To: design team
Subject: kick-off, walking exoskeleton

Rehabilitation clinics and a few private users have asked us for a lower limb walking exoskeleton. It lets a person with weak or paralysed legs stand up, walk between two forearm crutches and sit down again. We build each one to order, about 60 a year. It is a premium product: safety and fit come before price, but I don't want tooling that 60 sets can't repay.

**Wearer**
- 1.60 to 1.85 m tall, up to 100 kg, hips up to 360 mm wide, in his own flat shoes. A therapist refits it between wearers with hand tools.
- Assume no useful muscle below the waist. The arms are sound and may help through the crutches. He gives commands without letting go of them.

**Use**
- Level indoor floors, with steps of at least 450 mm. The toes must clear the floor without his help.
- Sitting in an ordinary chair, with hips and knees bent to 95°.
- Two hours' use on a charge.
- No more than 750 mm wide at any setting, crutches aside, so that it passes an 800 mm doorway.
- No more than 27 kg, crutches included.

**Safety**
- The supply stays below 60 V DC.
- A helper walks behind. He needs a firm hold on each side, good for 500 N, and a stop within reach.
- The stop must work even if one switching element has failed closed.
- Loss of power must not drop the wearer. For at least five minutes after the main supply fails, a trained helper must be able to lower him into a chair.

**Care**
- Padding that touches the body comes off for cleaning.

Please come back with a layout, the loads behind it and an honest list of what still needs testing.

**Design reasoning**

**What the legs must carry**

A 100 kg wearer and the machine above the knee press on the standing leg with about 120 kg × 9.81 = 1,180 N. The torque at the knee then depends on how far it is bent. With the longest leg I allow (475 mm thigh, 470 mm shank), 10° of bend puts the knee 41 mm off the line from hip to ankle: 1,180 × 0.041 = 48 N m. At 30° the lever is 122 mm and the torque 144 N m.

So the gait settles the drive's size. I keep the standing knee within 10°, and let the rear knee bend further only once the front foot is down. A drive for one deeply bent knee would be about three times stronger, and its weight would hang on a leg that the hip must lift.

At the hip, I size for a stretched leg held level. The wearer's leg asks about 16 kg × 9.81 × 0.36 m = 57 N m; with the machine's own leg I estimate 87 N m.

**Four driven joints, two sprung ones**

Hips and knees are driven; the ankles are not. The bought parts of one drive (gear, motor, bearing, brake) already weigh 1.0 kg. At the ankle they would add about 8 N m to the hip's load and still not replace the crutches for balance.

The legs run outside the wearer's, and the battery and main board sit on his back. Batteries beside the hips would shorten the cables, but a 50 mm pack on each side would take the width from 678 to 778 mm, past the 750 mm limit.

**One drive, used four times**

A ball screw along the thigh would be slim, but its crank swings ±55° over a 110° range, and its lever falls to 57% at the ends. A coaxial rotary drive gives the same torque everywhere.

I choose a size 20 strain wave gear, 100:1, rated 52 N m with a 107 N m peak, and a 70 × 10 mm frameless motor.
- Lasting: 0.75 N m × 100 × 0.70 efficiency = 52 N m, against 48 at the knee.
- Peak: 107 N m asks 1.53 N m of a motor that gives 2.1. The hip needs 87 for the level leg; rising from a chair can ask more, as the check below shows.
- Speed: 3,000 rpm gives 180°/s.

One 60 × 90 × 13 mm crossed roller bearing carries the output, so no second bearing is needed across the joint. The input bearings reach into the rotor, which keeps the module 90 mm long from link face to brake.

The spring-applied brake holds 1.32 × 100 = 132 N m without power. A lug on the bearing retainer runs in an arc groove of the pelvis arm or shank link and ends the travel: hips 30° back and 110° forward, knees 0 to 110°. At 43 mm radius the peak torque pushes on it with 2.5 kN.

The output hub has a 1.2 mm web with strain gauges. It sits inside the bearing, so it feels torque and little else.

**Fitting different people**

Thigh and shank are each about a quarter of a person's height. The thigh sets from 375 to 475 mm and the shank from 370 to 470 mm, both in 10 mm steps.

In the thigh, a tongue slides between two cheeks of the upper frame and two M6 screws fix it. The cheeks guide it over 35 mm, so the knee's peak torque becomes a couple of 107 / 0.035 = 3.1 kN. The screws alone, 12 mm apart, would see far more. In the shank, a washer's spigot drops into a row of seats under one M8 screw. Further holes in the pelvis set the hip covers 344, 374 or 404 mm apart.

**Holding the leg without hurting it**

At peak knee torque the leg pushes on the thigh cuff with 107 / 0.117 = 915 N at the shortest setting and on the shank cuff with 107 / 0.185 = 580 N. Rolled 7075 bands, 5 and 4 mm thick, take this on one long wing each, at about 185 and 120 MPa against a yield near 500, fatigue aside. Foam liners lie inside, and a strap closes the cuff. How hard they press on skin that may feel nothing is still to be worked out.

**An ankle that lifts the toes and then stops**

A spring plunger with two ridges presses on a flat on the ankle pin. At square it is compressed by 8 mm, about 690 N at 4.5 mm lever, or 3.1 N m. A foot with shoe and plate, some 3.4 kg centred 57 mm ahead, needs 1.9 N m.

Late in stance the load moves about 125 mm ahead of the axis: 1,180 × 0.125 = 147 N m. No spring of this size holds that, so two 10 mm dowels, 40 mm apart, meet the ends of arc slots at ±20° with 3.7 kN each.

The shoe stands on a 2 mm load plate over eight force sensors, which tell the controller where the weight is. Tread, foot plate and bed raise the shoe by 21 mm.

**Making sixty sets**

- Frames, links, posts and foot plates are milled from 7075-T6 plate. Castings would need patterns and be weaker. Pockets and ribs keep the plates light and stiff to the side.
- Drive parts, 240 of each a year, are turned, with mating seats cut in one chucking where they must run true.
- The back plate is laser-cut 6061; the battery tray and belt bracket are folded 5052.
- The curved covers are laser-sintered PA12, mostly with 2 mm walls. Long prints wander, so the M3 screws of the thigh shells and pack covers pass 3.6 mm holes.
- Gears, motors, bearings, brakes, encoders, batteries, bindings, buckles and crutches are bought.

**Power, stopping and getting down**

A pack with 13 cells in series gives 47 V and 9 Ah. Fully charged it reaches 13 × 4.2 = 54.6 V, and a chopper burns off braking energy above 57.7 V.

The stop button has three contacts. One drops the main contactor. The other two, in series, cut a separate line that feeds the brakes and enables the motor bridges, so neither a welded contactor nor one stuck contact defeats it.

A helper's spring-return key, with two contacts in series, opens the brakes and shorts the motors, which then damp the joints. A small reserve pack also feeds it: 0.15 Ah / 0.9 A is about 10 minutes. Thumb buttons in the crutch grips send commands by radio.

**Leads that cross moving joints**

One 7 mm cable runs from each side of the pack to the thigh, where both motor drivers sit. The shank's lead crosses the knee as a free 215 mm loop, tied at one end and clipped at the other; the straight knee needs about 180 mm. Ties take the pull off the plugs.

**Assembly and service**

Drives are built and closed first. Each leg is built round its two drives, then bolted to the finished pack with four M6 screws. Dowels let the stops go together one way only. On each leg the shank cover closes last, over the plugs.

**Check against the brief**

- Height 1.60 to 1.85 m: met; the settings suit about 1.53 to 1.91 m.
- Hips 360 mm: met, 404 mm at the widest.
- 100 kg, walking: not shown yet. 48 of 52 N m at the longest setting leaves 8%, on an assumed efficiency. The margin is thin; the motor's heat under its closed cap must be worked out before release, then tested.
- Standing up and sitting down: to be tested, and only with the arms. The ankle stop lets the shank lean only 20°, which puts the knee 161 mm ahead of the ankle. With the load at the heel's end, 35 mm behind it, each knee needs 590 × (0.161 + 0.035) = 116 N m, against a peak of 107. At 90° the hips are also 446 − 161 = 285 mm behind the ankles, so the crutches must keep him from tipping back; how much they carry is still open. The same load asks 590 × (0.285 − 0.035) = 148 N m of each hip, less what the thigh's own weight takes off, and more the further forward it lies on the foot. Before release, either the crutches' share must be shown to close both gaps or the drives must be stronger.
- Step 450 mm: met, 537 mm with the shortest legs.
- Sitting, with a bend of 95°: the joints meet it, with 110°; the seat itself is to be tested. The chair must have no arms, and the pack holds the wearer's back about 190 mm off the backrest. Will that do for you?
- Toe clearance: 3.1 N m against 1.9; to be tested.
- Width 750 mm: met, 678 mm at the widest setting.
- Mass 27 kg: not shown. I estimate 25 kg, though my own budget was 21.1 kg, and the ankle cylinder, shank band and drives may still grow. All pieces must be added up again with them, and a set weighed.
- Two hours: 423 Wh allows 210 W on average; to be tested.
- Below 60 V: met on the battery alone, at 54.6 V. Under braking it is met on paper. At their peak the four drives can return 4 × 107 × 3.14 = 1,344 W, which asks for 57.7² / 1,344 = 2.48 Ω or less. A 22 Ω resistor would take 151 W, less than one knee returns; the 2.2 Ω one takes 57.7² / 2.2 = 1,513 W, at 26 A. Sitting down returns at most 1,180 × 0.50 m = 590 J, which warms its 29 g by some 23 K. Whether its winding and the chopper stand such pulses is to be tested. A chopper that fails closed would put 47² / 2.2 = 1,004 W into it without pause, and the 30 A fuse lets those 21 A pass. A thermal cut-out on the resistor, which drops the main contactor, is still missing.
- Stop with one failed element: met on paper, for a welded contactor and for any one stuck contact. With a single contact in the brakes' line, a stuck one would leave the brakes to the controllers, so the button has two there in series. The release key has two in series as well, as a single stuck one would hold the brakes open. To be tested.
- Power loss: met on the standing leg, with 48 N m at the knee against the brake's 132. A rear knee bent 30° needs 144 if it bears all the weight, so the front leg's share has to be worked out. Deep in a sit, with both soles flat, it is not shown: a knee can need 116 N m and its brake holds 132, but a hip can need 148 or more. The hip brake must be stronger, unless the crutches' share proves enough. Still to be tested are a sit with more weight on one leg, and the gears, thigh tongues and cuffs at the brake's 132 N m, which is above the drive's peak.
- Lowering for five minutes: met, about 10 by capacity; the rate of descent is to be tested.
- Helper's hold, 500 N: met in the tube, at 89 MPa against a yield of 170; the back plate at its sockets is to be tested.
- Stop within the helper's reach: met, on the rear of the pack.
- Refitting with hand tools: met, with hex keys.
- Own flat shoes: met, up to 94 mm wide at the heel.
- Hands stay on the crutches: met.
- Removable padding: met. Pads and liners lift off hook-and-loop tape; the shoulder pads come off with their straps.
- Price: not costed. No piece needs a mould.

The weak spots are in the ankle. In a 10 mm foot plate I estimate 165 to 200 MPa at the screw holes at every step, close to what anodised 7075 endures. So the plate is 14 mm thick: with 13 mm under the cylinder instead of 9, the stress falls to (9 / 13)² = 48%, or 79 to 96 MPa. The cross hole in the ankle cylinder would have less margin still in 7075, so the cylinder is turned from 42CrMo4, quenched and tempered to 1,000 MPa, which endures over twice as much. Both need a cyclic test before anyone walks, and so does the shank band, which returns the ankle stop's load to the shin. A break means a fall. A clear fatigue margin is still missed in two places: the cylinder's size at the cross hole and the band's thickness are to be worked out from the loads of each step; the hip then lifts more.

Those two sizes and the resistor's thermal cut-out are not yet in the model that follows, and they hold up its release: nobody may walk in it until they are put right, until the motor's heat, the front leg's share at power loss and the crutches' share in a sit are worked out, with stronger drives and hip brakes if these ask for them, and until the stop and key, the braking resistor, the ankle and the shank band have passed their tests.

design.py (build123d, millimetres) builds the pieces and their assembly, and ends with product, the parts list, where each made piece names the folder of its shop programs. Its other words: bodies: what moves as one, the first standing still; joins: how the copies of a body hold; joints: a tree, each at 0 in the pose drawn; stops: copies that meet at the end of a range; couples: gears, screws, belts and cables; followers: pushed along until they touch; springs: their two ends; cables: drawn only; order: each copy with the way it comes from, and how far; show: about six seconds of the product at work; beside: lies by the product; carries: the load of its use; yearly: how many are made in a year; spec: the ratings, loads, sizes and flows of such a product; drives: what moves each axis; tools: tool points with their payload; balances: it walks, flies, swims or balances. Part 1 of 4:

FILE: design.py
import math
from bisect import bisect
from collections import defaultdict, namedtuple
from functools import cache
from itertools import accumulate

from build123d import *


# ---------------------------------------------------------------- skeleton
THIGH, SHANK, ANKLE_H = 405, 420, 104
LEG_Y = 201  # from the middle to the outer face of the pelvis arm and the shank link
LEAN = 18  # of the torso
SIDES = {"left": 1, "right": -1}
TOES_UP = 17
STRIDE = {"left": (20, 37), "right": (-19, 13.8)}  # thigh ahead of the plumb line, and knee bend
HIP_RANGE, KNEE_RANGE, ANKLE_RANGE = (-30, 110), (0, 110), (-20, 20)
RATIO, RATED, PEAK = 100, 52, 107  # strain wave gear, size 20 of the high-torque series; N m
WALL, THIN_WALL, GAP = 2, 1.6, 0.4  # of printed covers, of those that nobody leans on, and between them
SEAM_LINE = (1, 0.5)  # width and depth of the lines on covers
FIT, SEAT, BOND, TIGHT = 0.04, 0.02, 0.05, 0.03  # on the diameter: pilot, close pilot, glue line, press fit

# ---------------------------------------------------------------- fasteners and holes
PITCH = {2: 0.4, 2.5: 0.45, 3: 0.5, 4: 0.7, 5: 0.8, 6: 1, 8: 1.25}
CLEAR = {2: 2.4, 2.5: 2.9, 3: 3.4, 4: 4.5, 5: 5.5, 6: 6.6, 8: 9}
COVER_CLEAR = 3.6  # ISO 273 coarse, for the M3 screws of long printed covers, whose inserts stray with the print
CAP_HEAD = {2: 3.8, 2.5: 4.5, 3: 5.5, 4: 7, 5: 8.5, 6: 10, 8: 13}  # ISO 4762
KEY_AF = {2: 1.5, 2.5: 2, 3: 2.5, 4: 3, 5: 4, 6: 5, 8: 6}
INSERT_D, INSERT_L, BOSS_D, HEAD_BORE = 4, 6, 9, 6.5  # M3 heat-set insert, its boss, and the counterbore of its screw
DOWEL_D, DOWEL_L, DOWEL_SET, REAM_LEAD = 3, 8, 4.5, 0.6  # the dowels that clock the drives, how deep they are pressed, and the drilled hole beyond a reamer
UP, DOWN = (Align.CENTER, Align.CENTER, Align.MIN), (Align.CENTER, Align.CENTER, Align.MAX)
FLIP = Rot(180, 0, 0)

# kind: "tap", "drill", "ream" or "sink" (countersunk for a screw of size d); each place has its z out of the hole's mouth
Holes = namedtuple("Holes", "kind d depth places through", defaults=[False])


def polar(r, angle):
    return r * math.cos(math.radians(angle)), r * math.sin(math.radians(angle))


def circle_of(pcd, count, first=0):
    return [polar(pcd / 2, first + 360 * k / count) for k in range(count)]


def grid(xs, ys):
    return [(x, y) for x in xs for y in ys]


def both(v):
    return -v, v


def pairs(points):
    """Each point and its mirror image across the y axis."""
    return [(s * x, y) for x, y in points for s in (-1, 1)]


def above(points, z):
    return [Pos(x, y, z) for x, y in points]


def below(points, z):
    return [Pos(x, y, z) * FLIP for x, y in points]


def tapped(d, depth, places, through=False):
    return Holes("tap", d, depth, places, through)


def drilled(d, depth, places):
    return Holes("drill", d, depth, places, True)


def sunk(d, depth, places):
    return Holes("sink", d, depth, places, True)


def dowel_seat(places):
    return Holes("ream", DOWEL_D - SEAT, DOWEL_SET, places)


def dowel_hole(depth, places, through=True):
    return Holes("drill", DOWEL_D + 0.1, depth, places, through)


def drill(*groups):
    """Cuts groups of holes from the part being built."""
    for h in groups:
        with Locations(*h.places):
            Cylinder((CLEAR[h.d] if h.kind == "sink" else h.d) / 2, h.depth, align=DOWN, mode=Mode.SUBTRACT)
            if h.kind == "sink":
                Cone(h.d / 2, 1.12 * h.d, 0.62 * h.d, align=DOWN, mode=Mode.SUBTRACT)
            if h.kind == "tap" and not h.through:
                Cylinder((h.d - PITCH[h.d]) / 2, h.depth + 2 * PITCH[h.d], align=DOWN, mode=Mode.SUBTRACT)
            if h.kind == "ream" and not h.through:
                Cylinder(round(h.d - 0.2, 1) / 2, h.depth + REAM_LEAD, align=DOWN, mode=Mode.SUBTRACT)


# ---------------------------------------------------------------- outlines
def outline(corners):
    """A face from corners (x, y) or (x, y, radius)."""
    spots, marks = [Vector(*c[:2]) for c in corners], []
    for k, (p, c) in enumerate(zip(spots, corners)):
        a, b = (spots[k - 1] - p).normalized(), (spots[(k + 1) % len(spots)] - p).normalized()
        half, r = math.radians(a.get_angle(b)) / 2, c[2] if len(c) > 2 else 0
        marks.append((p + a * (r / math.tan(half)), p + (a + b).normalized() * (r / math.sin(half) - r), p + b * (r / math.tan(half))) if r else (p,))
    edges = []
    for mark, following in zip(marks, marks[1:] + marks[:1]):
        edges += [Edge.make_three_point_arc(*mark)] if len(mark) > 1 else []
        edges += [Edge.make_line(mark[-1], following[0])] if (mark[-1] - following[0]).length > 1e-5 else []
    face = Face(Wire(edges))
    return face if face.normal_at().Z > 0 else -face


def about_x(half):
    return [*half, *[(c[0], -c[1], *c[2:]) for c in reversed(half) if c[1]]]


def about_y(half):
    return [*half, *[(-c[0], *c[1:]) for c in reversed(half) if c[0]]]


def slab(face, z0, z1, mode=Mode.ADD):
    """Extrudes a face of the XY plane from z0 to z1."""
    extrude(Pos(0, 0, z0) * face, z1 - z0, dir=(0, 0, 1), mode=mode)


def oblong(x, y, radius=0):
    return outline([(x[0], y[0], radius), (x[1], y[0], radius), (x[1], y[1], radius), (x[0], y[1], radius)])


def block(x, y, z, radius=0, mode=Mode.ADD):
    """A box between the limits x, y and z, its upright edges rounded."""
    slab(oblong(x, y, radius), *z, mode)


def posts(points, d, z0, z1, mode=Mode.ADD):
    with Locations(*above(points, z0)):
        Cylinder(d / 2, z1 - z0, align=UP, mode=mode)


def arc_slot(r, start, end, width):
    ends = [Vector(*polar(r, a)) for a in (start, end)]
    mid, tips = (start + end) / 2, [p + Vector(*polar(width / 2, a)) for p, a in zip(ends, (start - 90, end + 90))]
    o, i = ([polar(r + s * width / 2, a) for a in (start, mid, end)] for s in (1, -1))
    return Face(Wire([Edge.make_three_point_arc(*p) for p in (o, (o[2], tips[1], i[2]), i[::-1], (i[0], tips[0], o[0]))]))


def chamfered(profile):
    """Corners (r, z) of a turned profile whose corners may carry a chamfer: (r, z, size)."""
    spots, out = [Vector(*c[:2]) for c in profile], []
    for k, (p, c) in enumerate(zip(spots, profile)):
        out += [p + (q - p).normalized() * c[2] for q in (spots[k - 1], spots[(k + 1) % len(spots)])] if len(c) > 2 else [p]
    return [(round(p.X, 4), round(p.Y, 4)) for p in out]


def turn(profile, mode=Mode.ADD):
    revolve(Plane.XZ * outline(chamfered(profile)), Axis.Z, mode=mode)


def ring(bore, outer, z0, z1, edge=0):
    e = (edge,) if edge else ()
    return [(bore / 2, z0, *e), (outer / 2, z0, *e), (outer / 2, z1, *e), (bore / 2, z1, *e)]


# A bent strip: its line starts at a point and heading, and runs through steps, each a length or a bend (degrees to the left, radius).
Run = namedtuple("Run", "start heading steps")


def run_through(corners):
    spots = [Vector(*c[:2]) for c in corners]
    heads = [math.degrees(math.atan2((b - a).Y, (b - a).X)) for a, b in zip(spots, spots[1:])]
    bends = [((b - a + 180) % 360 - 180, c[2]) for a, b, c in zip(heads, heads[1:], corners[1:])]
    used = [0, *(r * math.tan(math.radians(abs(a) / 2)) for a, r in bends), 0]
    lengths = [(b - a).length - u - v for a, b, u, v in zip(spots, spots[1:], used, used[1:])]
    return Run(corners[0][:2], heads[0], [lengths[0], *(s for pair in zip(bends, lengths[1:]) for s in pair)])


def advance(place, step, part=1.0):
    if not isinstance(step, tuple):
        return place * Pos(step * part, 0)
    side = math.copysign(step[1], step[0])
    return place * Pos(0, side) * Rot(0, 0, step[0] * part) * Pos(0, -side)


def stations(run):
    """The place and heading at the start of each step, and at the end."""
    return list(accumulate(run.steps, advance, initial=Pos(*run.start) * Rot(0, 0, run.heading)))


def other_way(steps):
    return [(-step[0], step[1]) if isinstance(step, tuple) else step for step in steps]


def led_by(steps, run):
    """The run, begun earlier by steps that are walked backward from its start."""
    start = stations(Run(run.start, run.heading + 180, steps))[-1].position
    return Run((start.X, start.Y), run.heading + sum(step[0] for step in steps if isinstance(step, tuple)), [*other_way(steps)[::-1], *run.steps])


def touching(start, centre, r):
    """Where a line from a point touches a circle that lies to its left."""
    reach = Vector(*centre) - Vector(*start[:2])
    heading = math.degrees(math.atan2(reach.Y, reach.X) - math.asin(r / reach.length))
    return tuple(Vector(*centre) + Vector(*polar(r, heading - 90)))[:2]


def ribbon(run, right, left):
    """The face between two offsets from a strip's line."""
    at, edges = stations(run), []
    for offset_ in (right, left):
        for place, step in zip(at, run.steps):
            a, m, b = ((advance(place, step, f) * Pos(0, offset_)).position for f in (0, 0.5, 1))
            edges.append(Edge.make_three_point_arc(a, m, b) if isinstance(step, tuple) else Edge.make_line(a, b))
    edges += [Edge.make_line((p * Pos(0, right)).position, (p * Pos(0, left)).position) for p in (at[0], at[-1])]
    return Face(Wire(edges))


Strip = namedtuple("Strip", "run right left width")  # the line lies in XZ, the width along y


def strip(s, mode=Mode.ADD):
    extrude(Plane.XZ * ribbon(s.run, s.right, s.left), s.width / 2, both=True, mode=mode)


def punch(slots, thick):
    """Cuts slots (place, length, width, corner radius) through a strip."""
    for place, length, width, corner in slots:
        extrude(place * oblong(both(length / 2), both(width / 2), corner), thick + 1, both=True, mode=Mode.SUBTRACT)


def on_strip(place, offset_=0, y=0):
    """A station of a strip as a place in the piece: x along the strip, z to its left."""
    return Rot(90, 0, 0) * place * Rot(-90, 0, 0) * Pos(0, y, offset_)


# ---------------------------------------------------------------- lofted covers
def section(x, half, z0, z1, n_top, n_low, mid, side):
    """The outline across X: 2 x half wide at height mid, z0 to z1 high; n: 2 an ellipse, 6 nearly square. side: only the top half."""
    edges = []
    for high, power in ((z1 - mid, n_top), (z0 - mid, n_low))[:1 if side else 2]:
        turns = [k * math.pi / 400 for k in range(401)]
        rise = [abs(math.sin(t)) ** (2 / power) if 0 < k < 400 else 0 for k, t in enumerate(turns)]
        fine = [Vector(x, half * math.copysign(abs(math.cos(t)) ** (2 / power), math.cos(t)), mid + high * r) for t, r in zip(turns, rise)]
        run = [0, *accumulate((b - a).length for a, b in zip(fine, fine[1:]))]
        spots = [(bisect(run, s := run[-1] * k / 16) - 1, s) for k in range(1, 16)]
        points = [fine[0], *(fine[i] + (fine[i + 1] - fine[i]) * ((s - run[i]) / (run[i + 1] - run[i])) for i, s in spots), fine[-1]]
        ways = [Vector(0, 0, way * high).normalized() * (run[-1] / 16) for way in (1, -1)]
        edges.append(Edge.make_spline(points, ways, parameters=list(range(17)), scale=False))
    return Wire([*edges, Edge.make_line((x, -half, mid), (x, half, mid))] if side else edges)


def drum_end(row, depth):
    """Rows that close the start of a body as a drum about z."""
    x, half, z0, z1, n_top, n_low, mid = row
    out = []
    for f in (0.12, 0.2, 0.3, 0.4, 0.5, 0.6, 0.7, 0.8, 0.87, 0.93, 0.97, 0.99, 1):
        r = math.sqrt(1 - f * f)
        top, low = ((1 - r ** n) ** (1 / n) for n in (n_top, n_low))
        out.append((x + depth * (1 - r), half * f, mid + (z0 - mid) * low, mid + (z1 - mid) * top, 2 + (n_top - 2) * f ** 0.7, n_low, mid))
    return out


def even(rows):
    """Rows at even steps, on curves that pass through the given ones and never overshoot them."""
    steps = [math.hypot(b[0] - a[0], max(abs(v - u) for u, v in zip(a[1:4], b[1:4]))) for a, b in zip(rows, rows[1:])]
    rates = [[(v - u) / h for u, v in zip(a, b)] for a, b, h in zip(rows, rows[1:], steps)]
    slopes = [rates[0], *([2 * p * q / (p + q) if p * q > 0 else 0 for p, q in zip(a, b)] for a, b in zip(rates, rates[1:])), rates[-1]]
    out, count = [], min(max(round(sum(steps) / 12), 20), 40)
    for i in range(count):
        s, k = i * sum(steps) / (count - 1), 0
        while k < len(steps) - 1 and s > steps[k]:
            s, k = s - steps[k], k + 1
        t, h = s / steps[k], steps[k]
        out.append([(1 + 2 * t) * (1 - t) ** 2 * a + t * (1 - t) ** 2 * h * p + t * t * (3 - 2 * t) * b + t * t * (t - 1) * h * q
                    for a, b, p, q in zip(rows[k], rows[k + 1], slopes[k], slopes[k + 1])])
    return out


@cache
def body(rows, wall=0.0, start=0, end=0, side=False):
    """A smooth solid along X through rows (x, half width, z0, z1, n on top, n below, height of the widest line).
    start, end: the radius of a closed end's edge (sharp if under a wall), "drum", or 0 for an open end. With wall: the room inside, which runs past an open end."""
    rows = list(rows) if start == "drum" else even(rows)
    if wall:
        near = [(rows[max(k - 1, 0)], rows[min(k + 1, len(rows) - 1)]) for k in range(len(rows))]
        rows = [(r[0], *(r[i] + way * wall * math.hypot(1, (b[i] - a[i]) / (b[0] - a[0])) for i, way in ((1, -1), (2, 1), (3, -1))), *r[4:]) for r, (a, b) in zip(rows, near)]
        for k, way, closed in ((0, 1, start), (-1, -1, end)):
            rows[k] = (rows[k][0] + way * (wall if closed else -1), *rows[k][1:])
    if start == "drum":
        rows = even(drum_end(rows[0], -rows[0][0]) + rows[1:])
    solid = Solid.make_loft([section(*r[:6], r[6] - (side and wall > 0), side) for r in rows])
    for k, radius in ((0, start), (-1, end)):
        if side and radius > WALL:
            solid = solid.fillet(radius - wall, [solid.faces().sort_by(Axis.X)[k].edges().sort_by(SortBy.LENGTH)[-1]])
    return solid


def seam_line(rows, ends, plane):
    """The groove in which a plane meets a cover."""
    with BuildPart() as groove:
        extrude(plane * oblong(both(600), both(600)), SEAM_LINE[0] / 2, both=True)
        add(body(rows, SEAM_LINE[1], *ends, True), mode=Mode.SUBTRACT)
    return groove.part


def half_rows(*rows):
    """Rows (x, half width, height, n) of a cover that stands on z = 0."""
    return tuple((x, half, -high, high, n, n, 0) for x, half, high, n in rows)


# ================================================================ drive module: z from the link's face outward, +x toward the thigh's middle
DRUM_D, NECK_D = 106, 86
FRAME_Z, FRAME_T = 35, 10  # the thigh frames' seat and thickness
FRAME_TOP = FRAME_Z + FRAME_T
CRB_BORE, CRB_D, CRB_W, CRB_Z = 60, 90, 13, 4  # crossed roller bearing 60 x 90 x 13
CRB_TOP, HOUSING_Z, SHELF_Z = CRB_Z + CRB_W, 5, 27
CS_D, CS_W, CS_PCD, GEAR_PD, GEAR_L = 70, 7.5, 62, 50.8, 33.5  # strain wave cup set, size 20
FLEX_BOSS, FLEX_BORE, FLEX_PCD, FLEX_T, FLEX_Z = 32, 16, 24, 4.3, 13
WG_HUB, WG_BORE, WG_RISE, KEY_W, KEY_L, KEY_DEEP = 20.9, 9, 4.7, 3, 10, 1.8
WG_TOP = FLEX_Z + GEAR_L
CS_TOP = WG_TOP - WG_RISE
CS_Z = CS_TOP - CS_W
HOUSING_TOP, SPIGOT_D, SPIGOT_Z, CUP_Z, FLANGE_T = 45.5, 73, 43, 47.5, 4
STATOR_D, STATOR_BORE, STACK, STACK_Z, WINDING, ROTOR_BORE, AIR_GAP = 70, 51, 10, 54.5, 5, 40, 0.6  # frameless motor 70 x 10
BALL_BORE, BALL_D, BALL_W = 12, 24, 6  # bearing 6901
BALL_TOP = CUP_Z + 2 * BALL_W
WEB_Z, WEB_TOP, TAIL_D, TAIL_FLAT, SHAFT_TOP = 62.8, 67.5, 8, 3.5, 86
CUP_D, CUP_FLOOR, CUP_TOP, CATCH_Z, CATCH_DEEP = 74, 72, 75, (68, 71), 0.8
LEAD_SLOT, LEAD_Z = ((26, 45), both(6), 3.5), 69.8
CAP_KEY = ((-44, -34.3), both(4), 2.2), 2.5  # the notch that keeps the cap from turning, and its depth
BRAKE_D, BRAKE_L, BRAKE_SEAT, BRAKE_DISC = 56, 14.5, 11.4, 42
HUB_D, HUB_Z, HUB_TOP, HUB_BORE, RING_Z, RING_SEAT = 68, -1, 25, 53, 21, 58
GAUGE_R, GAUGE_Z, GAUGE_WEB = (16.5, 22), 11.1, 1.2  # the web that twists with the joint's torque
CORE_Z, PILOT_Z = HUB_Z + 1, FLEX_Z - 3
SEAL_D, RETAINER_Z, CLAMP_T, CLAMP_BORE = 76, 0.6, 4, 10
RETAINER_TOP, SHAFT_END = HOUSING_Z - 0.1, CS_Z + 0.3  # both stop short, so that their screws clamp the bearings
LUG_R, LUG_W, LUG_HALF, LUG_Z, GROOVE_W, GROOVE_DEEP = 43, 7, 6, -3.5, 8, 4  # hard stop: the lug is at +x on all four drives
RETAINER_DOWEL, FRAME_DOWEL, LINK_DOWEL = [(-49, 0)], [(-47, 0)], [(-27, 0)]  # each ring of screws goes together one way only, and so the stop
LINK_SCREWS, FRAME_SCREWS, RETAINER_SCREWS = circle_of(52, 8, 22.5), circle_of(94, 8, 22.5), circle_of(98, 8, 22.5)
CS_SCREWS, FLEX_SCREWS, CUP_SCREWS = circle_of(CS_PCD, 16), circle_of(FLEX_PCD, 8), circle_of(80, 4, 45)
BRAKE_SCREWS, PICKUP_SCREWS, READER_SCREWS = circle_of(50, 3, 60), circle_of(36, 2, 90), [polar(37.5, a) for a in both(15)]
READER_T, READER_EAR = 6.5, 3.5  # its screws' heads are sunk, clear of the hub's circlip
ENCODER_X, ENCODER_HALF, ENCODER_LEAD = 39.6, (2.25, 5), 2.5  # the slot that passes the joint encoder's plug, and is then potted round its lead
ENCODER_SLOT, ENCODER_NOTCH = (((ENCODER_X - ENCODER_HALF[0], ENCODER_X + reach), both(ENCODER_HALF[1]), 2.2) for reach in (ENCODER_HALF[0], 9))
HOUSING_POCKETS, HOUSING_FLOOR = [(47.5, a - 13, a + 13, 7) for a in range(-135, 136, 45)], 20

HOUSING = [(CRB_D / 2, HOUSING_Z, 0.5), (DRUM_D / 2, HOUSING_Z, 0.5), (DRUM_D / 2, FRAME_Z, 0.5), ((NECK_D - FIT) / 2, FRAME_Z), ((NECK_D - FIT) / 2, HOUSING_TOP, 0.5),
           (SPIGOT_D / 2, HOUSING_TOP, 0.5), (SPIGOT_D / 2, CS_TOP), (CS_D / 2, CS_TOP, 0.3), (CS_D / 2, CS_Z), (27, CS_Z, 0.3), (27, SHELF_Z, 0.3),
           (42, SHELF_Z), (42, CRB_TOP, 0.3), (CRB_D / 2, CRB_TOP)]
HOUSING_HOLES = [tapped(3, CS_Z - SHELF_Z, above(CS_SCREWS, CS_Z), True), tapped(3, 7.5, above(CUP_SCREWS, HOUSING_TOP)), tapped(4, 9.5, above(FRAME_SCREWS, FRAME_Z)),
                 dowel_seat(above(FRAME_DOWEL, FRAME_Z) + below(RETAINER_DOWEL, HOUSING_Z)), tapped(3, 7, below(RETAINER_SCREWS, HOUSING_Z)), tapped(3, 5.5, below(READER_SCREWS, SHELF_Z))]
RETAINER = [(SEAL_D / 2, RETAINER_Z), (DRUM_D / 2, RETAINER_Z), (DRUM_D / 2, RETAINER_TOP, 0.3), ((CRB_D + FIT) / 2, RETAINER_TOP, 0.3), ((CRB_D + FIT) / 2, CRB_Z), (SEAL_D / 2, CRB_Z, 0.3)]
RETAINER_HOLES = [sunk(3, RETAINER_TOP - RETAINER_Z, below(RETAINER_SCREWS, RETAINER_Z)), dowel_hole(RETAINER_TOP - RETAINER_Z, below(RETAINER_DOWEL, RETAINER_Z))]
HUB = [(0, HUB_Z), ((HUB_D - FIT) / 2, HUB_Z, 0.3), ((HUB_D - FIT) / 2, CRB_Z, 0.3), ((CRB_BORE - SEAT) / 2, CRB_Z), ((CRB_BORE - SEAT) / 2, CRB_TOP), (28.5, CRB_TOP), (28.5, CRB_TOP + 2.15),  # DIN 471 groove
       ((CRB_BORE - SEAT) / 2, CRB_TOP + 2.15), ((CRB_BORE - SEAT) / 2, RING_Z, 0.4), ((RING_SEAT - BOND) / 2, RING_Z), ((RING_SEAT - BOND) / 2, HUB_TOP, 0.4),
       (HUB_BORE / 2, HUB_TOP, 0.3), (HUB_BORE / 2, FLEX_Z), (FLEX_BORE / 2, FLEX_Z, 0.3), (FLEX_BORE / 2, PILOT_Z), (0, PILOT_Z)]
HUB_HOLES = [tapped(4, 8.5, below(LINK_SCREWS, HUB_Z)), dowel_seat(below(LINK_DOWEL, HUB_Z)), tapped(5, 9, above(FLEX_SCREWS, FLEX_Z))]
SPIGOT_END = PILOT_Z + 0.5 - FLEX_Z - FLEX_T  # the clamp ring's spigot centres the flexspline in the hub
CLAMP = [(CLAMP_BORE / 2, SPIGOT_END), ((FLEX_BORE - SEAT) / 2, SPIGOT_END, 0.5), ((FLEX_BORE - SEAT) / 2, 0), (FLEX_BOSS / 2, 0), (FLEX_BOSS / 2, CLAMP_T), (CLAMP_BORE / 2, CLAMP_T)]
CLAMP_HOLES = [drilled(CLEAR[5], CLAMP_T, above(FLEX_SCREWS, CLAMP_T))]
CARRIER = [(11, HOUSING_TOP, 0.3), (34.3, HOUSING_TOP), (34.3, SPIGOT_Z), ((SPIGOT_D - FIT) / 2, SPIGOT_Z, 0.3), ((SPIGOT_D - FIT) / 2, HOUSING_TOP), (42.9, HOUSING_TOP, 0.3), (42.9, CUP_Z, 0.3),
           ((STATOR_D + BOND - SEAT) / 2, CUP_Z), ((STATOR_D + BOND - SEAT) / 2, CUP_Z + 1, 0.3), (15, CUP_Z + 1), (15, WEB_Z - 0.5, 0.3), (BALL_D / 2, WEB_Z - 0.5, 0.4),
           (BALL_D / 2, BALL_TOP + 1.3), (12.6, BALL_TOP + 1.3), (12.6, BALL_TOP), (BALL_D / 2, BALL_TOP), (BALL_D / 2, CUP_Z), (11, CUP_Z)]  # DIN 472 groove
CARRIER_HOLES = [drilled(CLEAR[3], CUP_Z - HOUSING_TOP, below(CUP_SCREWS, HOUSING_TOP))]
SHAFT = [(0, SHAFT_END), ((WG_BORE - 0.01) / 2, SHAFT_END, 0.3), ((WG_BORE - 0.01) / 2, CUP_Z + 0.2), ((BALL_BORE + 0.01) / 2, CUP_Z + 0.2, 0.3), ((BALL_BORE + 0.01) / 2, BALL_TOP), (7.5, BALL_TOP), (7.5, WEB_Z, 0.2),
         ((BALL_BORE + TIGHT) / 2, WEB_Z), ((BALL_BORE + TIGHT) / 2, WEB_TOP - 0.2, 0.3), ((TAIL_D - TIGHT) / 2, WEB_TOP - 0.2), ((TAIL_D - TIGHT) / 2, SHAFT_TOP, 0.4), (0, SHAFT_TOP)]  # the rotor's seat is knurled
SHAFT_HOLES = [tapped(3, 6, below([(0, 0)], SHAFT_END))]
KEY_AT = Pos(0, WG_BORE / 2 - KEY_DEEP, (CS_Z + WG_TOP) / 2 + 0.3) * Rot(-90, 0, 0)
ROTOR_HUB = [(BALL_BORE / 2, WEB_Z, 0.3), (16.5, WEB_Z), (16.5, STACK_Z - 2, 0.3), ((ROTOR_BORE - TIGHT) / 2, STACK_Z - 2, 0.4), ((ROTOR_BORE - TIGHT) / 2, STACK_Z + STACK + 2),
             (21.5, STACK_Z + STACK + 2), (21.5, WEB_TOP, 0.2), (BALL_BORE / 2, WEB_TOP, 0.3)]
CUP = [((STATOR_D + BOND) / 2, CUP_Z, 0.3), (42.9, CUP_Z, 0.3), (42.9, CUP_Z + FLANGE_T, 0.3), (CUP_D / 2, CUP_Z + FLANGE_T), (CUP_D / 2, CATCH_Z[0]), (CUP_D / 2 - CATCH_DEEP, CATCH_Z[0]),
       (CUP_D / 2 - CATCH_DEEP, CATCH_Z[1]), (CUP_D / 2, CATCH_Z[1]), (CUP_D / 2, CUP_TOP, 0.8), (9, CUP_TOP), (9, CUP_FLOOR), (34, CUP_FLOOR), (34, STACK_Z + STACK), ((STATOR_D + BOND) / 2, STACK_Z + STACK)]
CUP_HOLES = [drilled(CLEAR[3], FLANGE_T, below(CUP_SCREWS, CUP_Z)), tapped(2.5, CUP_TOP - CUP_FLOOR, above(BRAKE_SCREWS, CUP_TOP), True), tapped(2, CUP_TOP - CUP_FLOOR, above(PICKUP_SCREWS, CUP_TOP), True)]


def turned(profile, holes=()):
    with BuildPart() as piece:
        turn(profile)
        drill(*holes)
    return piece.part


def make_gear_housing():
    with BuildPart() as housing:
        turn(HOUSING)
        for pocket in HOUSING_POCKETS:
            slab(arc_slot(*pocket), HOUSING_FLOOR, FRAME_Z, Mode.SUBTRACT)
        slab(oblong(*ENCODER_SLOT), SHELF_Z, HOUSING_TOP, Mode.SUBTRACT)
        drill(*HOUSING_HOLES)
    return housing.part


def make_bearing_retainer():
    with BuildPart() as retainer:
        turn(RETAINER)
        slab(arc_slot(LUG_R, -LUG_HALF, LUG_HALF, LUG_W), LUG_Z, RETAINER_Z)
        drill(*RETAINER_HOLES)
    return retainer.part


def make_output_hub():
    with BuildPart() as hub:
        turn(HUB)
        turn([(0, HUB_Z), (GAUGE_R[1], HUB_Z), (GAUGE_R[1], GAUGE_Z), (GAUGE_R[0], GAUGE_Z), (GAUGE_R[0], CORE_Z), (0, CORE_Z)], Mode.SUBTRACT)
        turn(ring(FLEX_BOSS, HUB_BORE, GAUGE_Z + GAUGE_WEB, FLEX_Z), Mode.SUBTRACT)
        drill(*HUB_HOLES)
    return hub.part


def make_clamp_ring():
    return turned(CLAMP, CLAMP_HOLES)


def make_bearing_carrier():
    with BuildPart() as carrier:
        turn(CARRIER)
        slab(oblong(*ENCODER_NOTCH), HOUSING_TOP, CUP_Z, Mode.SUBTRACT)
        drill(*CARRIER_HOLES)
    return carrier.part


def make_lead_seal():
    with BuildPart() as seal:
        slab(oblong(*ENCODER_SLOT), SHELF_Z, HOUSING_TOP)
        posts([(ENCODER_X, 0)], ENCODER_LEAD, SHELF_Z, HOUSING_TOP, Mode.SUBTRACT)
    return seal.part


def make_motor_shaft():
    with BuildPart() as shaft:
        turn(SHAFT)
        with BuildSketch(KEY_AT):
            SlotOverall(KEY_L, KEY_W, rotation=90)
        extrude(amount=KEY_W, mode=Mode.SUBTRACT)
        block(both(TAIL_D), (TAIL_FLAT, TAIL_D), (CUP_TOP, SHAFT_TOP), mode=Mode.SUBTRACT)
        drill(*SHAFT_HOLES)
    return shaft.part


def make_rotor_hub():
    return turned(ROTOR_HUB)


def make_motor_cup():
    with BuildPart() as cup:
        turn(CUP)
        slab(oblong(*LEAD_SLOT), LEAD_Z, CUP_TOP, Mode.SUBTRACT)
        slab(oblong(*CAP_KEY[0]), CUP_TOP - CAP_KEY[1], CUP_TOP, Mode.SUBTRACT)
        slab(oblong(*ENCODER_NOTCH), CUP_Z, CUP_Z + FLANGE_T, Mode.SUBTRACT)
        drill(*CUP_HOLES)
    return cup.part


def make_circular_spline():
    return turned(ring(1.002 * GEAR_PD, CS_D, CS_Z, CS_TOP, 0.5), [drilled(3.5, CS_W, above(CS_SCREWS, CS_TOP))])


def make_flexspline():
    r, t, low, b = 0.4965 * GEAR_PD, 0.6, FLEX_Z, FLEX_BOSS / 2
    return turned([(FLEX_BORE / 2, low, 0.3), (b, low), (b, low + t / 2), (r - 4 * t, low + t / 2), (r - t / 2, low + 4 * t), (r - t / 2, CS_Z - t), (r, CS_Z), (r, CS_TOP), (r - 1.5 * t, CS_TOP),
                   (r - 1.5 * t, low + 4.5 * t), (r - 4.5 * t, low + 1.5 * t), (b, low + 1.5 * t), (b, low + FLEX_T), (FLEX_BORE / 2, low + FLEX_T)], [drilled(CLEAR[5], FLEX_T, above(FLEX_SCREWS, low + FLEX_T))])


def make_wave_generator():
    rim, race, top = 0.475 * GEAR_PD, 0.41 * GEAR_PD, CS_TOP - 0.3
    with BuildPart() as plug:
        turn([(WG_BORE / 2, CS_Z), (rim, CS_Z), (rim, top), (race + 1.4, top), (race + 1.4, top - 3), (race - 1.4, top - 3), (race - 1.4, top), (WG_HUB / 2, top), (WG_HUB / 2, WG_TOP), (WG_BORE / 2, WG_TOP)])
        block(both(KEY_W / 2), (0, WG_BORE / 2 + 1.4), (CS_Z, WG_TOP), mode=Mode.SUBTRACT)
    return plug.part


def make_key():
    with BuildPart() as key:
        with BuildSketch():
            SlotOverall(KEY_L, KEY_W, rotation=90)
        extrude(amount=KEY_W)
    return key.part


def make_stator():
    r, i, low, high = STATOR_D / 2, STATOR_BORE / 2, STACK_Z, STACK_Z + STACK
    with BuildPart() as stator:
        turn([(i, low), (i + 1.3, low), (i + 1.3, low - WINDING, 1.5), (r - 2, low - WINDING, 1.5), (r - 2, low), (r, low, 0.2), (r, high, 0.2), (r - 2, high),
              (r - 2, high + WINDING, 1.5), (i + 1.3, high + WINDING, 1.5), (i + 1.3, high), (i, high)])
        with Locations((0, 0, low)), PolarLocations(i, 18):
            Box(2.4, 1.2, STACK, align=UP, mode=Mode.SUBTRACT)  # slot mouths
    return stator.part


def make_rotor():
    return turned(ring(ROTOR_BORE, STATOR_BORE - 2 * AIR_GAP, STACK_Z - 2, STACK_Z + STACK + 2, 0.3))


def make_brake_body():
    z, r, room = CUP_TOP, BRAKE_D / 2, BRAKE_DISC / 2 + 0.5
    with BuildPart() as brake:
        turn([(7, z), (r, z), (r, z + BRAKE_L, 0.5), (7, z + BRAKE_L), (7, z + 4.6), (room, z + 4.6), (room, z + 1.9), (7, z + 1.9)])
        posts(BRAKE_SCREWS, CLEAR[2.5], z, z + BRAKE_L, Mode.SUBTRACT)
        posts(BRAKE_SCREWS, 5, z + BRAKE_SEAT, z + BRAKE_L, Mode.SUBTRACT)
    return brake.part


def make_brake_disc():
    z = CUP_TOP + 2
    with BuildPart() as disc:
        turn([(TAIL_D / 2, z), (BRAKE_DISC / 2, z), (BRAKE_DISC / 2, z + 2.5), (6.5, z + 2.5), (6.5, z + 8), (TAIL_D / 2, z + 8)])
        block(both(3), (TAIL_FLAT + SEAT, 5), (z, z + 8))
    return disc.part


def make_motor_encoder_ring():
    return turned(ring(TAIL_D + 1, 29, WEB_TOP, WEB_TOP + 1.8))


def make_motor_encoder_pickup():
    return turned(ring(12, 42, CUP_FLOOR - 2, CUP_FLOOR), [drilled(CLEAR[2], 2, above(PICKUP_SCREWS, CUP_FLOOR))])


def make_joint_encoder_ring():
    return turned(ring(RING_SEAT, 65, RING_Z, HUB_TOP, 0.3))


def make_joint_encoder_reader():
    with BuildPart() as reader:
        revolve(Rot(0, 0, -21) * (Plane.XZ * outline(ring(66, 84, SHELF_Z - READER_T, SHELF_Z))), Axis.Z, 42)
        drill(drilled(CLEAR[3], READER_T, above(READER_SCREWS, SHELF_Z)), drilled(6, READER_T - READER_EAR, below(READER_SCREWS, SHELF_Z - READER_T)))
    return reader.part


def make_ring(bore, outer, width, edge=0):
    """Bearing rings, seals, shims, washers and gauge foils."""
    return turned(ring(bore, outer, 0, width, edge))


def make_dowel(d, length, edge):
    return turned([(0, 0), (d / 2, 0, edge), (d / 2, length, edge), (0, length)])


def make_shaft_circlip(groove, thick, lug, band, hole, gap):
    """DIN 471, sprung into its groove."""
    inner, across = groove / 2, gap / 2 + hole
    with BuildPart() as clip:
        with BuildSketch() as flat:
            with Locations((0, 0.2 * band)):
                Circle(inner + 0.8 * band)
            with Locations(*pairs([(across, -0.6 * inner)])):
                Rectangle(2 * hole, inner + lug, align=(Align.CENTER, Align.MAX))
            Circle(inner + lug, mode=Mode.INTERSECT)
            Circle(inner, mode=Mode.SUBTRACT)
            Rectangle(gap, inner + 2 * lug, align=(Align.CENTER, Align.MAX), mode=Mode.SUBTRACT)
            fillet(flat.vertices(), 0.15 * band)
            with Locations(*pairs([(across, -math.sqrt((inner + lug - hole) ** 2 - across ** 2))])):
                Circle(hole / 2, mode=Mode.SUBTRACT)
        extrude(amount=thick)
    return clip.part


def make_bore_circlip(groove, thick, lug, band, hole, gap):
    """DIN 472, sprung into its groove."""
    outer, across = groove / 2, gap / 2 + hole
    reach = outer - lug + hole
    angle = math.asin(across / reach)
    with BuildPart() as clip:
        with BuildSketch() as flat:
            Circle(outer + band)
            with Locations((0, -0.2 * band)):
                Circle(outer - 0.8 * band, mode=Mode.SUBTRACT)
            with Locations(Rot(0, 0, math.degrees(angle)) * Pos(-gap / 4, -outer)):
                Rectangle(2 * hole + gap / 2, 2 * lug)
            mirror(about=Plane.YZ)
            Circle(outer, mode=Mode.INTERSECT)
            Rectangle(gap, 2 * outer, align=(Align.CENTER, Align.MAX), mode=Mode.SUBTRACT)
            fillet(flat.vertices(), 0.2 * band)
            with Locations(*pairs([(across, -reach * math.cos(angle))])):
                Circle(hole / 2, mode=Mode.SUBTRACT)
        extrude(amount=thick)
    return clip.part


def make_o_ring():
    with BuildPart() as seal:
        Torus(CS_D / 2 + 0.75, 0.75)
    return seal.part


# ---------------------------------------------------------------- caps over the motors
HIP_CAP = ((47, 47), (69, 103))  # radii and heights at the rim and at the crown
KNEE_CAP = ((DRUM_D / 2, 45), (65, 94))
FACET_FROM, FACET_ANGLE, CAP_EDGE = 22, 16, 4
FINGER_T, FINGER_ARC, BARB, CAP_NOTCH = 1.8, 30, 0.6, (both(10), 77)
HIP_CAP_RINGS = (84, 90)  # the lines round it
PRY_NOTCH = (both(6), 2)  # for a blade, under the knee cap's rim


def cap_shape(radii, heights, facet_way, wall):
    with BuildPart() as shape:
        low, top = heights[0] - (wall > 0), heights[1] - wall
        revolve(Plane.XZ * outline([(0, low), (radii[0] - wall, low), (radii[1] - wall, top, CAP_EDGE - wall), (0, top)]), Axis.Z)
        split(bisect_by=Plane(Rot(0, 0, facet_way) * Pos(FACET_FROM, 0, top) * Rot(0, FACET_ANGLE, 0)), keep=Keep.BOTTOM)
    return shape.part


def motor_cap(size, facet_way):
    r, (low, high) = CUP_D / 2 + 0.1, CATCH_Z
    finger = [(r + FINGER_T, low + 0.3), (r + FINGER_T, size[1][1]), (r, size[1][1]), (r, CUP_TOP + 5.5), (r - 3, CUP_TOP + 3), (r - 3, CUP_TOP), (r, CUP_TOP),
              (r, high), (r - 0.1 - BARB, high - 0.7), (r - 0.1 - BARB, high - 1.1), (r + 0.2, low + 0.3)]  # the barb leads in at 30 degrees and lets go at 45
    with BuildPart() as fingers:
        for angle in (60, 180, 300):
            revolve(Rot(0, 0, angle - FINGER_ARC / 2) * (Plane.XZ * outline(finger)), Axis.Z, FINGER_ARC)
        ((_, inner), (_, half), corner), deep = CAP_KEY
        slab(outline(about_x([(-r - 1, half - 0.2), (inner - 0.2, half - 0.2, corner)])), CUP_TOP - deep + 0.3, CUP_TOP + 1)
        split(bisect_by=Plane(Rot(0, 0, facet_way) * Pos(FACET_FROM, 0, size[1][1] - 1) * Rot(0, FACET_ANGLE, 0)), keep=Keep.BOTTOM)
        split(bisect_by=Plane.XY.offset(size[1][1] - 1), keep=Keep.BOTTOM)
    with BuildPart() as cap:
        add(cap_shape(*size, facet_way, 0))
        add(cap_shape(*size, facet_way, WALL), mode=Mode.SUBTRACT)
        add(fingers.part)
        block((CUP_D / 2 + 4, DRUM_D), CAP_NOTCH[0], (0, CAP_NOTCH[1]), mode=Mode.SUBTRACT)
    return cap.part

def make_hip_cap():
    (r, _), (wide, deep) = HIP_CAP[0], SEAM_LINE
    with BuildPart() as cap:
        add(motor_cap(HIP_CAP, 0))
        for z in HIP_CAP_RINGS:
            turn(ring(2 * (r - deep), 2 * (r + deep), z, z + wide), Mode.SUBTRACT)
    return cap.part


def make_knee_cap():
    with BuildPart() as cap:
        add(motor_cap(KNEE_CAP, 180))
        block((-DRUM_D, -CUP_D / 2 - 6), PRY_NOTCH[0], (0, KNEE_CAP[1][0] + PRY_NOTCH[1]), mode=Mode.SUBTRACT)
    return cap.part


# ================================================================ thigh: x down from the hip axis, z outward, +y to the rear on a left leg
THIGH_SETTINGS = range(375, 476, 10)  # with the shank's, for wearers of 1.53 to 1.91 m
TONGUE_W, TONGUE_Z, TONGUE_L, FRAME_END = 36, FRAME_TOP - 2, 205, 320
TONGUE_TOP, TONGUE_WAY, LEAD_WAY = TONGUE_Z + FRAME_T, ((THIGH_SETTINGS[0] - TONGUE_L - 7, FRAME_END + 10), both(TONGUE_W / 2), 6), both(14)
LENGTH_SCREWS, LENGTH_WAY = grid([308], both(6)), both(12)  # they lie side by side, clear of the cuff; the slot for their heads in the covers
THIGH_CUFF_X, SHANK_CUFF_X, BRACKET, BRACKET_SCREWS = 258, 185, (50, 36), grid(both(16), both(11))
COVER_SCREWS = [(62, -44), (62, 44), (266, -24), (266, 24)]
DRIVER, BOARD_T, DRIVER_HOLES, STANDOFF = (80, 56), 1.6, grid(both(36), both(24)), 6
LONG_STANDOFF = 12  # lifts the knee's driver over the tongue
BRAKE_PLUG_X = -3  # on a driver
HIP_DRIVER_X, KNEE_DRIVER_X, DRIVER_PEGS = 112, 220, [(x, y + v) for x, y in ((-35.1, 8), (35.1, -10)) for v in both(2.35)]  # the pegs of its two Micro-Fit sockets
RIB_Y, RIB_FROM, RIB_TOP = (30, 33), 42, 58  # two ribs make the frame a channel, stiff to the side
GUIDE_END = [(272, RIB_Y[1], 9), (281, 24, 9), (FRAME_END, 24, 3)]  # there the ribs close in and guide the tongue, and the lead cover slides over them
UPPER_FRAME = about_x([(0, DRUM_D / 2), (40, DRUM_D / 2, 100), (70, 50, 10), (88, RIB_Y[1], 15), *GUIDE_END])
FRAME_RIBS = about_x([(RIB_FROM, RIB_Y[1]), *GUIDE_END])
FRAME_CHANNEL = about_x([(RIB_FROM - 12, RIB_Y[0], 9), (269, RIB_Y[0], 9), (281, TONGUE_W / 2, 9), (FRAME_END + 10, TONGUE_W / 2, 9)])
FRAME_WINDOWS = [((60, 112), both(17)), ((118, 166), both(17)), ((172, 234), both(16))]
FRAME_POCKETS, FRAME_FLOOR = [(x, both(RIB_Y[0] - 0.5)) for x in ((82, 142), (154, 178), (190, 236))], FRAME_Z + 2.5
UPPER_FRAME_HOLES = [drilled(CLEAR[4], FRAME_T, above(FRAME_SCREWS, FRAME_TOP)), drilled(COVER_CLEAR, FRAME_T, above(COVER_SCREWS, FRAME_TOP)), drilled(CLEAR[6], TONGUE_Z - FRAME_Z, above(LENGTH_SCREWS, TONGUE_Z)),
                     dowel_hole(FRAME_T, above(FRAME_DOWEL, FRAME_TOP)),
                     tapped(3, FRAME_T, above([(x + at, y) for at in (HIP_DRIVER_X, KNEE_DRIVER_X) for x, y in DRIVER_HOLES], FRAME_TOP), True),
                     tapped(5, TONGUE_Z - FRAME_Z, above([(THIGH_CUFF_X + x, y) for x, y in BRACKET_SCREWS], TONGUE_Z), True)]
RIM_T, ROOT_X = 2, THIGH_SETTINGS[0] - FRAME_END - 1  # the lower frame has its origin on the knee axis
SCREW_GALLERY = (45, 23.5, 336.5, 12)  # for the heads of the drive's screws; the ring keeps the tongue's height at its root
# The lead cover is the thigh's lower end. It slides into the inner cover, and its duct hides the knee's leads when the thigh is drawn out.
LEAD_ROWS = tuple((x, half, FRAME_Z - GAP - WALL, top, 3.2, 7, mid) for x, half, top, mid in ((41, 28, 79, 55), (53, 35.5, 87, 56), (65, 39, 92.5, 57), (78, 39.5, 95.5, 57), (91, 39.5, 96, 57)))
DUCT, LEAD_COVER_SCREWS = ((67.5, 157), both(15), (73, 84)), grid((72, 92), [0])
# The lead to the shank leaves it by the front one of two holes, and is tied into a horn that turns it up the thigh.
# From there to the clip on the shank link it is a free loop, whose slack lies in the recess above the knee drum.
KNEE_LEAD, KNEE_LEAD_D, KNEE_LOOP = (52, 28), 3, 215  # the holes' place; the high-flex lead, and its length from tie to clip
HORN_D, HORN_R, HORN_Z, HORN_TURN = 7, 10, 27, 30  # its section, the lead's bend and height in it, and its angle to the thigh
HORN_NECK, HORN_LIP, HORN_GROOVE = 5, (0.75, 1.5), (0.2, 1.4)  # a tie's seat, the height and thickness of the lip that keeps the tie on, and the lead's play in the groove and its flared mouth
HORNS = {s: Pos(KNEE_LEAD[0], s * KNEE_LEAD[1], HORN_Z) * Rot(0, 0, -s * HORN_TURN) * Pos(HORN_R, 0) for s in SIDES.values()}  # each leg's: on the lead, at the end of its bend
TIE_W, TIE_T, TIE_HEAD = 2.5, 1, (5, 4.7, 3.6)  # cable tie 2.5 x 100
LOWER_FRAME_HOLES = [drilled(CLEAR[4], FRAME_T, below(FRAME_SCREWS, FRAME_Z)), dowel_hole(FRAME_T, below(FRAME_DOWEL, FRAME_Z)), sunk(3, FRAME_T, below(LEAD_COVER_SCREWS, TONGUE_Z)),
                     tapped(6, FRAME_T, above([(length - x, y) for x, y in LENGTH_SCREWS for length in THIGH_SETTINGS], TONGUE_TOP), True)]

HIP_R, SHELL_Z = 66, 4
SHELL_ROWS = ((-HIP_R, HIP_R, -40, 75, 4.2, 8, 35), (12, 65, -40, 78, 4.2, 8, 35), (45, 60, -40, 86, 4.2, 8, 38), (90, 55, -40, 96, 4, 8, 44), (150, 51, -40, 104, 3.6, 8, 50),
              (210, 48, -40, 108, 3.4, 8, 55), (270, 45, -40, 106, 3.2, 8, 58), (320, 43, -40, 99, 3.2, 8, 58), (350, 41, -40, 91, 3.2, 8, 58))
INNER_ROWS = ((15, 63, 10, 77, 4.2, 6, 34), (45, 59, 10, 85, 4.2, 6, 37), (90, 54, 10, 95, 4, 6, 43), (146, 50, 10, 102, 3.6, 6, 49), (164, 49, 20, 104, 3.5, 6, 51), (184, 48, 30, 106, 3.5, 7, 53),
              (210, 47, 30, 107, 3.4, 7, 54), (270, 44, 30, 105, 3.2, 7, 57), (324, 42, 30, 98, 3.2, 7, 57))
INNER_MOUTH = [(316, 0), (316, 60), (325, 120), (340, 120), (340, 0)]  # from the side; the shank passes it at the shortest setting
SEAM = [(0, SHELL_Z), (25, 10), (65, 36), (125, 58), (180, 70), (235, 78), (278, 84), (303, 92), (322, 108)]  # the S-curve between shell and inner cover, from the side
PANEL_SIDE, PANEL_TIP = [(20, 45), (130, 32), (250, 12)], 259  # the glossy teardrop; its horns beside the hip cap end blunt
PANEL_SCREWS, BRIDGE = [(80, 0, 76), (215, 0, 88)], (14, 3)
HARNESS_AT, HARNESS_D, SLEEVE = Pos(-58, 44, 57) * Rot(0, -90, 0), 7, (11, 16)
ENTRY_L, HARNESS_TIE_D = SLEEVE[1] + 4, 10  # the sleeve's boss, and the loop of the tie that holds the leg cable in a gutter behind it
ENTRY_STRIP, ENTRY_PROUD = ((95, 165), (44, 68)), 1.5  # the raised strip round the cable's entry: its angles and its edges
VENTS, VENT = range(78, 127, 6), (2, (18, 31))
LAMPS = [(132, 47, 46), (237, 42, 58)]  # where each lamp's flange sits


def make_upper_frame():
    with BuildPart() as frame:
        posts([(0, 0)], DRUM_D, FRAME_Z, FRAME_TOP)
        slab(outline(UPPER_FRAME), FRAME_Z, FRAME_TOP)
        posts([(0, 0)], NECK_D, FRAME_Z, FRAME_TOP, Mode.SUBTRACT)
        slab(outline(FRAME_RIBS), FRAME_TOP, RIB_TOP)
        slab(outline(FRAME_CHANNEL), FRAME_TOP, RIB_TOP, Mode.SUBTRACT)
        slab(oblong(*TONGUE_WAY), TONGUE_Z, FRAME_TOP, Mode.SUBTRACT)
        for x, y in FRAME_POCKETS:
            block(x, y, (FRAME_FLOOR, FRAME_TOP), POCKET_R, Mode.SUBTRACT)
        for x, y in FRAME_WINDOWS:
            block(x, y, (FRAME_Z, FRAME_TOP), POCKET_R, Mode.SUBTRACT)
        drill(*UPPER_FRAME_HOLES)
    return frame.part


def make_lower_frame():
    w, top = (TONGUE_W - 0.1) / 2, KNEE_CAP[1][0]
    with BuildPart() as frame:
        with BuildSketch(Plane.XY.offset(FRAME_Z)) as plan:
            Circle(DRUM_D / 2)
            add(outline(about_x([(0, w), (TONGUE_L, w, 6)])))
            fillet([v for v in plan.vertices() if abs(math.hypot(v.X, v.Y) - DRUM_D / 2) < 0.01 and v.X > 0], 8)
        extrude(amount=TONGUE_TOP - FRAME_Z)
        posts([(0, 0)], DRUM_D, TONGUE_TOP, top)
        block((ROOT_X, THIGH), both(TONGUE_W), (FRAME_Z, TONGUE_Z), mode=Mode.SUBTRACT)
        posts([(0, 0)], DRUM_D - 2 * RIM_T, TONGUE_TOP, top, Mode.SUBTRACT)
        slab(arc_slot(*SCREW_GALLERY), FRAME_TOP, TONGUE_TOP, Mode.SUBTRACT)
        posts([(0, 0)], NECK_D, FRAME_Z, top, Mode.SUBTRACT)
        block((0, THIGH), LEAD_WAY, (TONGUE_TOP, top), mode=Mode.SUBTRACT)
        drill(*LOWER_FRAME_HOLES)
    return frame.part


def gutter(lead_d, tie_d):
    """A seat for a lead that runs along x, and for the tie that goes round both."""
    (lip, lip_t), (groove, mouth), sunk = HORN_LIP, [lead_d + play for play in HORN_GROOVE], (tie_d - lead_d) / 2
    with BuildPart() as seat:
        with BuildSketch(Plane.YZ):
            with Locations((0, -sunk)):
                Circle(tie_d / 2)
            Circle(groove / 2, mode=Mode.SUBTRACT)
        extrude(amount=HORN_NECK)
        with BuildSketch(Plane.YZ.offset(HORN_NECK)), Locations((0, -sunk)):
            Circle(tie_d / 2 + lip)
        extrude(amount=lip_t)
        with Locations(Plane.YZ.offset(HORN_NECK)):
            Cone(groove / 2, mouth / 2, lip_t, align=UP, mode=Mode.SUBTRACT)
        split(bisect_by=Plane.XY, keep=Keep.BOTTOM)
    return seat.part


def tie_place(lead_d, tie_d, hand):
    """Where the tie lies on its gutter."""
    return Pos(HORN_NECK / 2, 0, (lead_d - tie_d) / 2) * Rot(0, 0, hand * 90)


def lead_horn():
    """A gutter that comes down round a quarter bend and runs on along x."""
    with BuildPart() as horn:
        add(gutter(KNEE_LEAD_D, HORN_D))
        revolve(horn.faces().sort_by(Axis.X)[0], Axis((0, 0, HORN_R), (0, 1, 0)), 90)
    return horn.part


def make_lead_cover():
    (start, end), (_, half), (floor, roof) = DUCT
    with BuildPart() as webs:
        for s in (-1, 1):
            block((start, LEAD_ROWS[-1][0] - 1), sorted((s * (half - THIN_WALL), s * half)), (roof - 3, 120))
        add(body(LEAD_ROWS, WALL / 2), mode=Mode.INTERSECT)
    with BuildPart() as cover:
        add(body(LEAD_ROWS))
        add(body(LEAD_ROWS, WALL), mode=Mode.SUBTRACT)
        posts([(0, 0)], DRUM_D + 3 * GAP, 0, 120, Mode.SUBTRACT)
        block((THIGH_SETTINGS[0] - LENGTH_SCREWS[0][0] - 6, THIGH), LENGTH_WAY, (0, FRAME_Z + 2), 5, Mode.SUBTRACT)
        posts(about_x([KNEE_LEAD]), 5, 0, FRAME_TOP, Mode.SUBTRACT)
        add([place * lead_horn() for place in HORNS.values()])
        add(webs.part)
        extrude(Plane.YZ.offset(start) * oblong(both(half), (floor, roof), 2.5), end - start)
        posts(LEAD_COVER_SCREWS, BOSS_D, TONGUE_TOP, floor + 1)
        for x, _ in LEAD_COVER_SCREWS:
            block([x + v for v in both(WALL / 2)], both(half - 3), (TONGUE_TOP, floor + 1))
        extrude(Plane.YZ.offset(start) * oblong(both(half - THIN_WALL), (floor + THIN_WALL, roof - THIN_WALL), 0.9), end - start, mode=Mode.SUBTRACT)
        drill(insert_holes(below(LEAD_COVER_SCREWS, TONGUE_TOP)))
    return cover.part


def make_cable_tie(tie_d):
    """Drawn tight round a gutter and its lead, which run along y; the tail is cut flush."""
    r = tie_d / 2
    with BuildPart() as tie:
        with BuildSketch(Plane.XZ):
            for radius, mode in ((r + TIE_T, Mode.ADD), (r, Mode.SUBTRACT)):
                Circle(radius, mode=mode)
                Rectangle(radius, radius, align=Align.MAX, mode=mode)
        extrude(amount=TIE_W / 2, both=True)
        with Locations((-r - TIE_T / 2, 0, -r)):
            Box(*TIE_HEAD, align=DOWN)
    return tie.part


def beyond_seam(lift):
    """All that lies outward of the S-curve."""
    line = [Vector(x - lift, z + lift) for x, z in SEAM]
    corners = [line[-1], Vector(line[-1].X, 130), Vector(-90, 130), Vector(-90, line[0].Y), line[0]]
    face = Face(Wire([Edge.make_spline(line, [Vector(1, 0), Vector(1, 1).normalized()]), *(Edge.make_line(a, b) for a, b in zip(corners, corners[1:]))]))
    return Solid.extrude(Plane.XZ.offset(-90) * face, (0, -180, 0))


def teardrop(inset):
    a, m, b = ([(x + back, s * (y - inset)) for s in (1, -1)] for (x, y), back in zip(PANEL_SIDE, (inset, 0, 0)))
    return Face(Wire([Edge.make_three_point_arc(a[0], m[0], b[0]), Edge.make_three_point_arc(b[0], (PANEL_TIP - inset, 0), b[1]), Edge.make_three_point_arc(b[1], m[1], a[1]), Edge.make_line(a[1], a[0])]))


def shell_body(wall=0.0):
    return body(SHELL_ROWS, wall, "drum")


def insert_holes(places):
    return drilled(INSERT_D, INSERT_L + 2, places)


@cache
def make_left_thigh_shell():
    with BuildPart() as inside:
        posts(COVER_SCREWS, BOSS_D, FRAME_TOP, 120)
        slab(teardrop(0), 70, 120, Mode.SUBTRACT)
        for x, _, z in PANEL_SCREWS:
            block((x - BRIDGE[0] / 2, x + BRIDGE[0] / 2), both(HIP_R), (z - BRIDGE[1], z))
        add(shell_body(WALL / 2), mode=Mode.INTERSECT)
    with BuildPart() as entry:
        (start, end), (low, high) = ENTRY_STRIP
        revolve(Rot(0, 0, start) * (Plane.XZ * oblong((HIP_CAP[0][0], 2 * HIP_R), (low, high))), Axis.Z, end - start)
        add(shell_body(-ENTRY_PROUD), mode=Mode.INTERSECT)
    with BuildPart() as shell:
        add(shell_body())
        add(entry.part)
        add(shell_body(WALL), mode=Mode.SUBTRACT)
        add(beyond_seam(0), mode=Mode.INTERSECT)
        slab(teardrop(0), 60, 120, Mode.SUBTRACT)
        posts([(0, 0)], 2 * (HIP_CAP[0][0] + GAP), 50, 120, Mode.SUBTRACT)
        add(inside.part)
        with Locations(HARNESS_AT):
            Cylinder(SLEEVE[0] / 2 + 2, ENTRY_L, align=DOWN)
            Cylinder(SLEEVE[0] / 2, SLEEVE[1] + GAP, align=DOWN, mode=Mode.SUBTRACT)
            Cylinder(HARNESS_D / 2 + GAP, ENTRY_L, align=DOWN, mode=Mode.SUBTRACT)
        add(Pos(HARNESS_AT.position) * Pos(ENTRY_L, 0) * gutter(HARNESS_D, HARNESS_TIE_D))
        drill(insert_holes(below(COVER_SCREWS, FRAME_TOP)), drilled(CLEAR[3], BRIDGE[1], [Pos(*p) for p in PANEL_SCREWS]))
    return shell.part


def other_hand(left):
    with BuildPart() as right:
        add(mirror(left, Plane.XZ, mode=Mode.PRIVATE))
    return right.part


def make_right_thigh_shell():
    return other_hand(make_left_thigh_shell())


def make_thigh_panel():
    with BuildPart() as bosses:
        for x, y, z in PANEL_SCREWS:
            posts([(x, y)], BOSS_D, z, 120)
        add(shell_body(WALL / 2), mode=Mode.INTERSECT)
    with BuildPart() as panel:
        slab(teardrop(GAP), 60, 120)
        posts([(0, 0)], 2 * (HIP_CAP[0][0] + GAP), 60, 120, Mode.SUBTRACT)
        add(shell_body(), mode=Mode.INTERSECT)
        add(shell_body(WALL), mode=Mode.SUBTRACT)
        add(bosses.part)
        drill(insert_holes([Pos(*p) * FLIP for p in PANEL_SCREWS]))
    return panel.part


def lamp_places(rear=1):
    return [Pos(x, rear * y, z) * Rot(-rear * 90, 0, 0) for x, y, z in LAMPS]


@cache
def make_left_inner_cover():
    with BuildPart() as inside:
        posts(COVER_SCREWS, BOSS_D + 1, 0, FRAME_Z)
        with Locations(*lamp_places()):
            Cylinder(BOSS_D / 2, 10, align=UP)
        add(body(INNER_ROWS, WALL / 2), mode=Mode.INTERSECT)
    with BuildPart() as cover:
        add(body(INNER_ROWS))
        add(body(INNER_ROWS, WALL), mode=Mode.SUBTRACT)
        add(beyond_seam(-GAP), mode=Mode.SUBTRACT)
        add(inside.part)
        posts([(0, 0)], DRUM_D + 3 * GAP, 0, 120, Mode.SUBTRACT)
        extrude(Plane.XZ * outline(INNER_MOUTH), HIP_R, both=True, mode=Mode.SUBTRACT)
        block((0, 32), both(HIP_R), (0, 120), mode=Mode.SUBTRACT)
        posts(COVER_SCREWS, HEAD_BORE, 0, FRAME_Z - WALL, Mode.SUBTRACT)
        posts(COVER_SCREWS, COVER_CLEAR, 0, FRAME_Z, Mode.SUBTRACT)
        block((LENGTH_SCREWS[0][0] - 6, THIGH), LENGTH_WAY, (0, FRAME_Z), 5, Mode.SUBTRACT)
        block([THIGH_CUFF_X + v for v in both(BRACKET[0] / 2 + GAP)], both(BRACKET[1] / 2 + GAP), (0, FRAME_Z), 4, Mode.SUBTRACT)
        with Locations(*above(grid(VENTS, both(HIP_R / 2 + 12)), VENT[1][0])):
            Box(VENT[0], HIP_R, VENT[1][1] - VENT[1][0], align=UP, mode=Mode.SUBTRACT)
        with Locations(*lamp_places()):
            Cylinder(2.6, 12, align=UP, mode=Mode.SUBTRACT)
    return cover.part


def make_right_inner_cover():
    return other_hand(make_left_inner_cover())


def board(size, holes, pegs=()):
    with BuildPart() as pcb:
        block(both(size[0] / 2), both(size[1] / 2), (0, BOARD_T), 3)
        posts(holes, 3.2, 0, BOARD_T, Mode.SUBTRACT)
        if pegs:
            posts(pegs, 3, 0, BOARD_T, Mode.SUBTRACT)
    return pcb.part
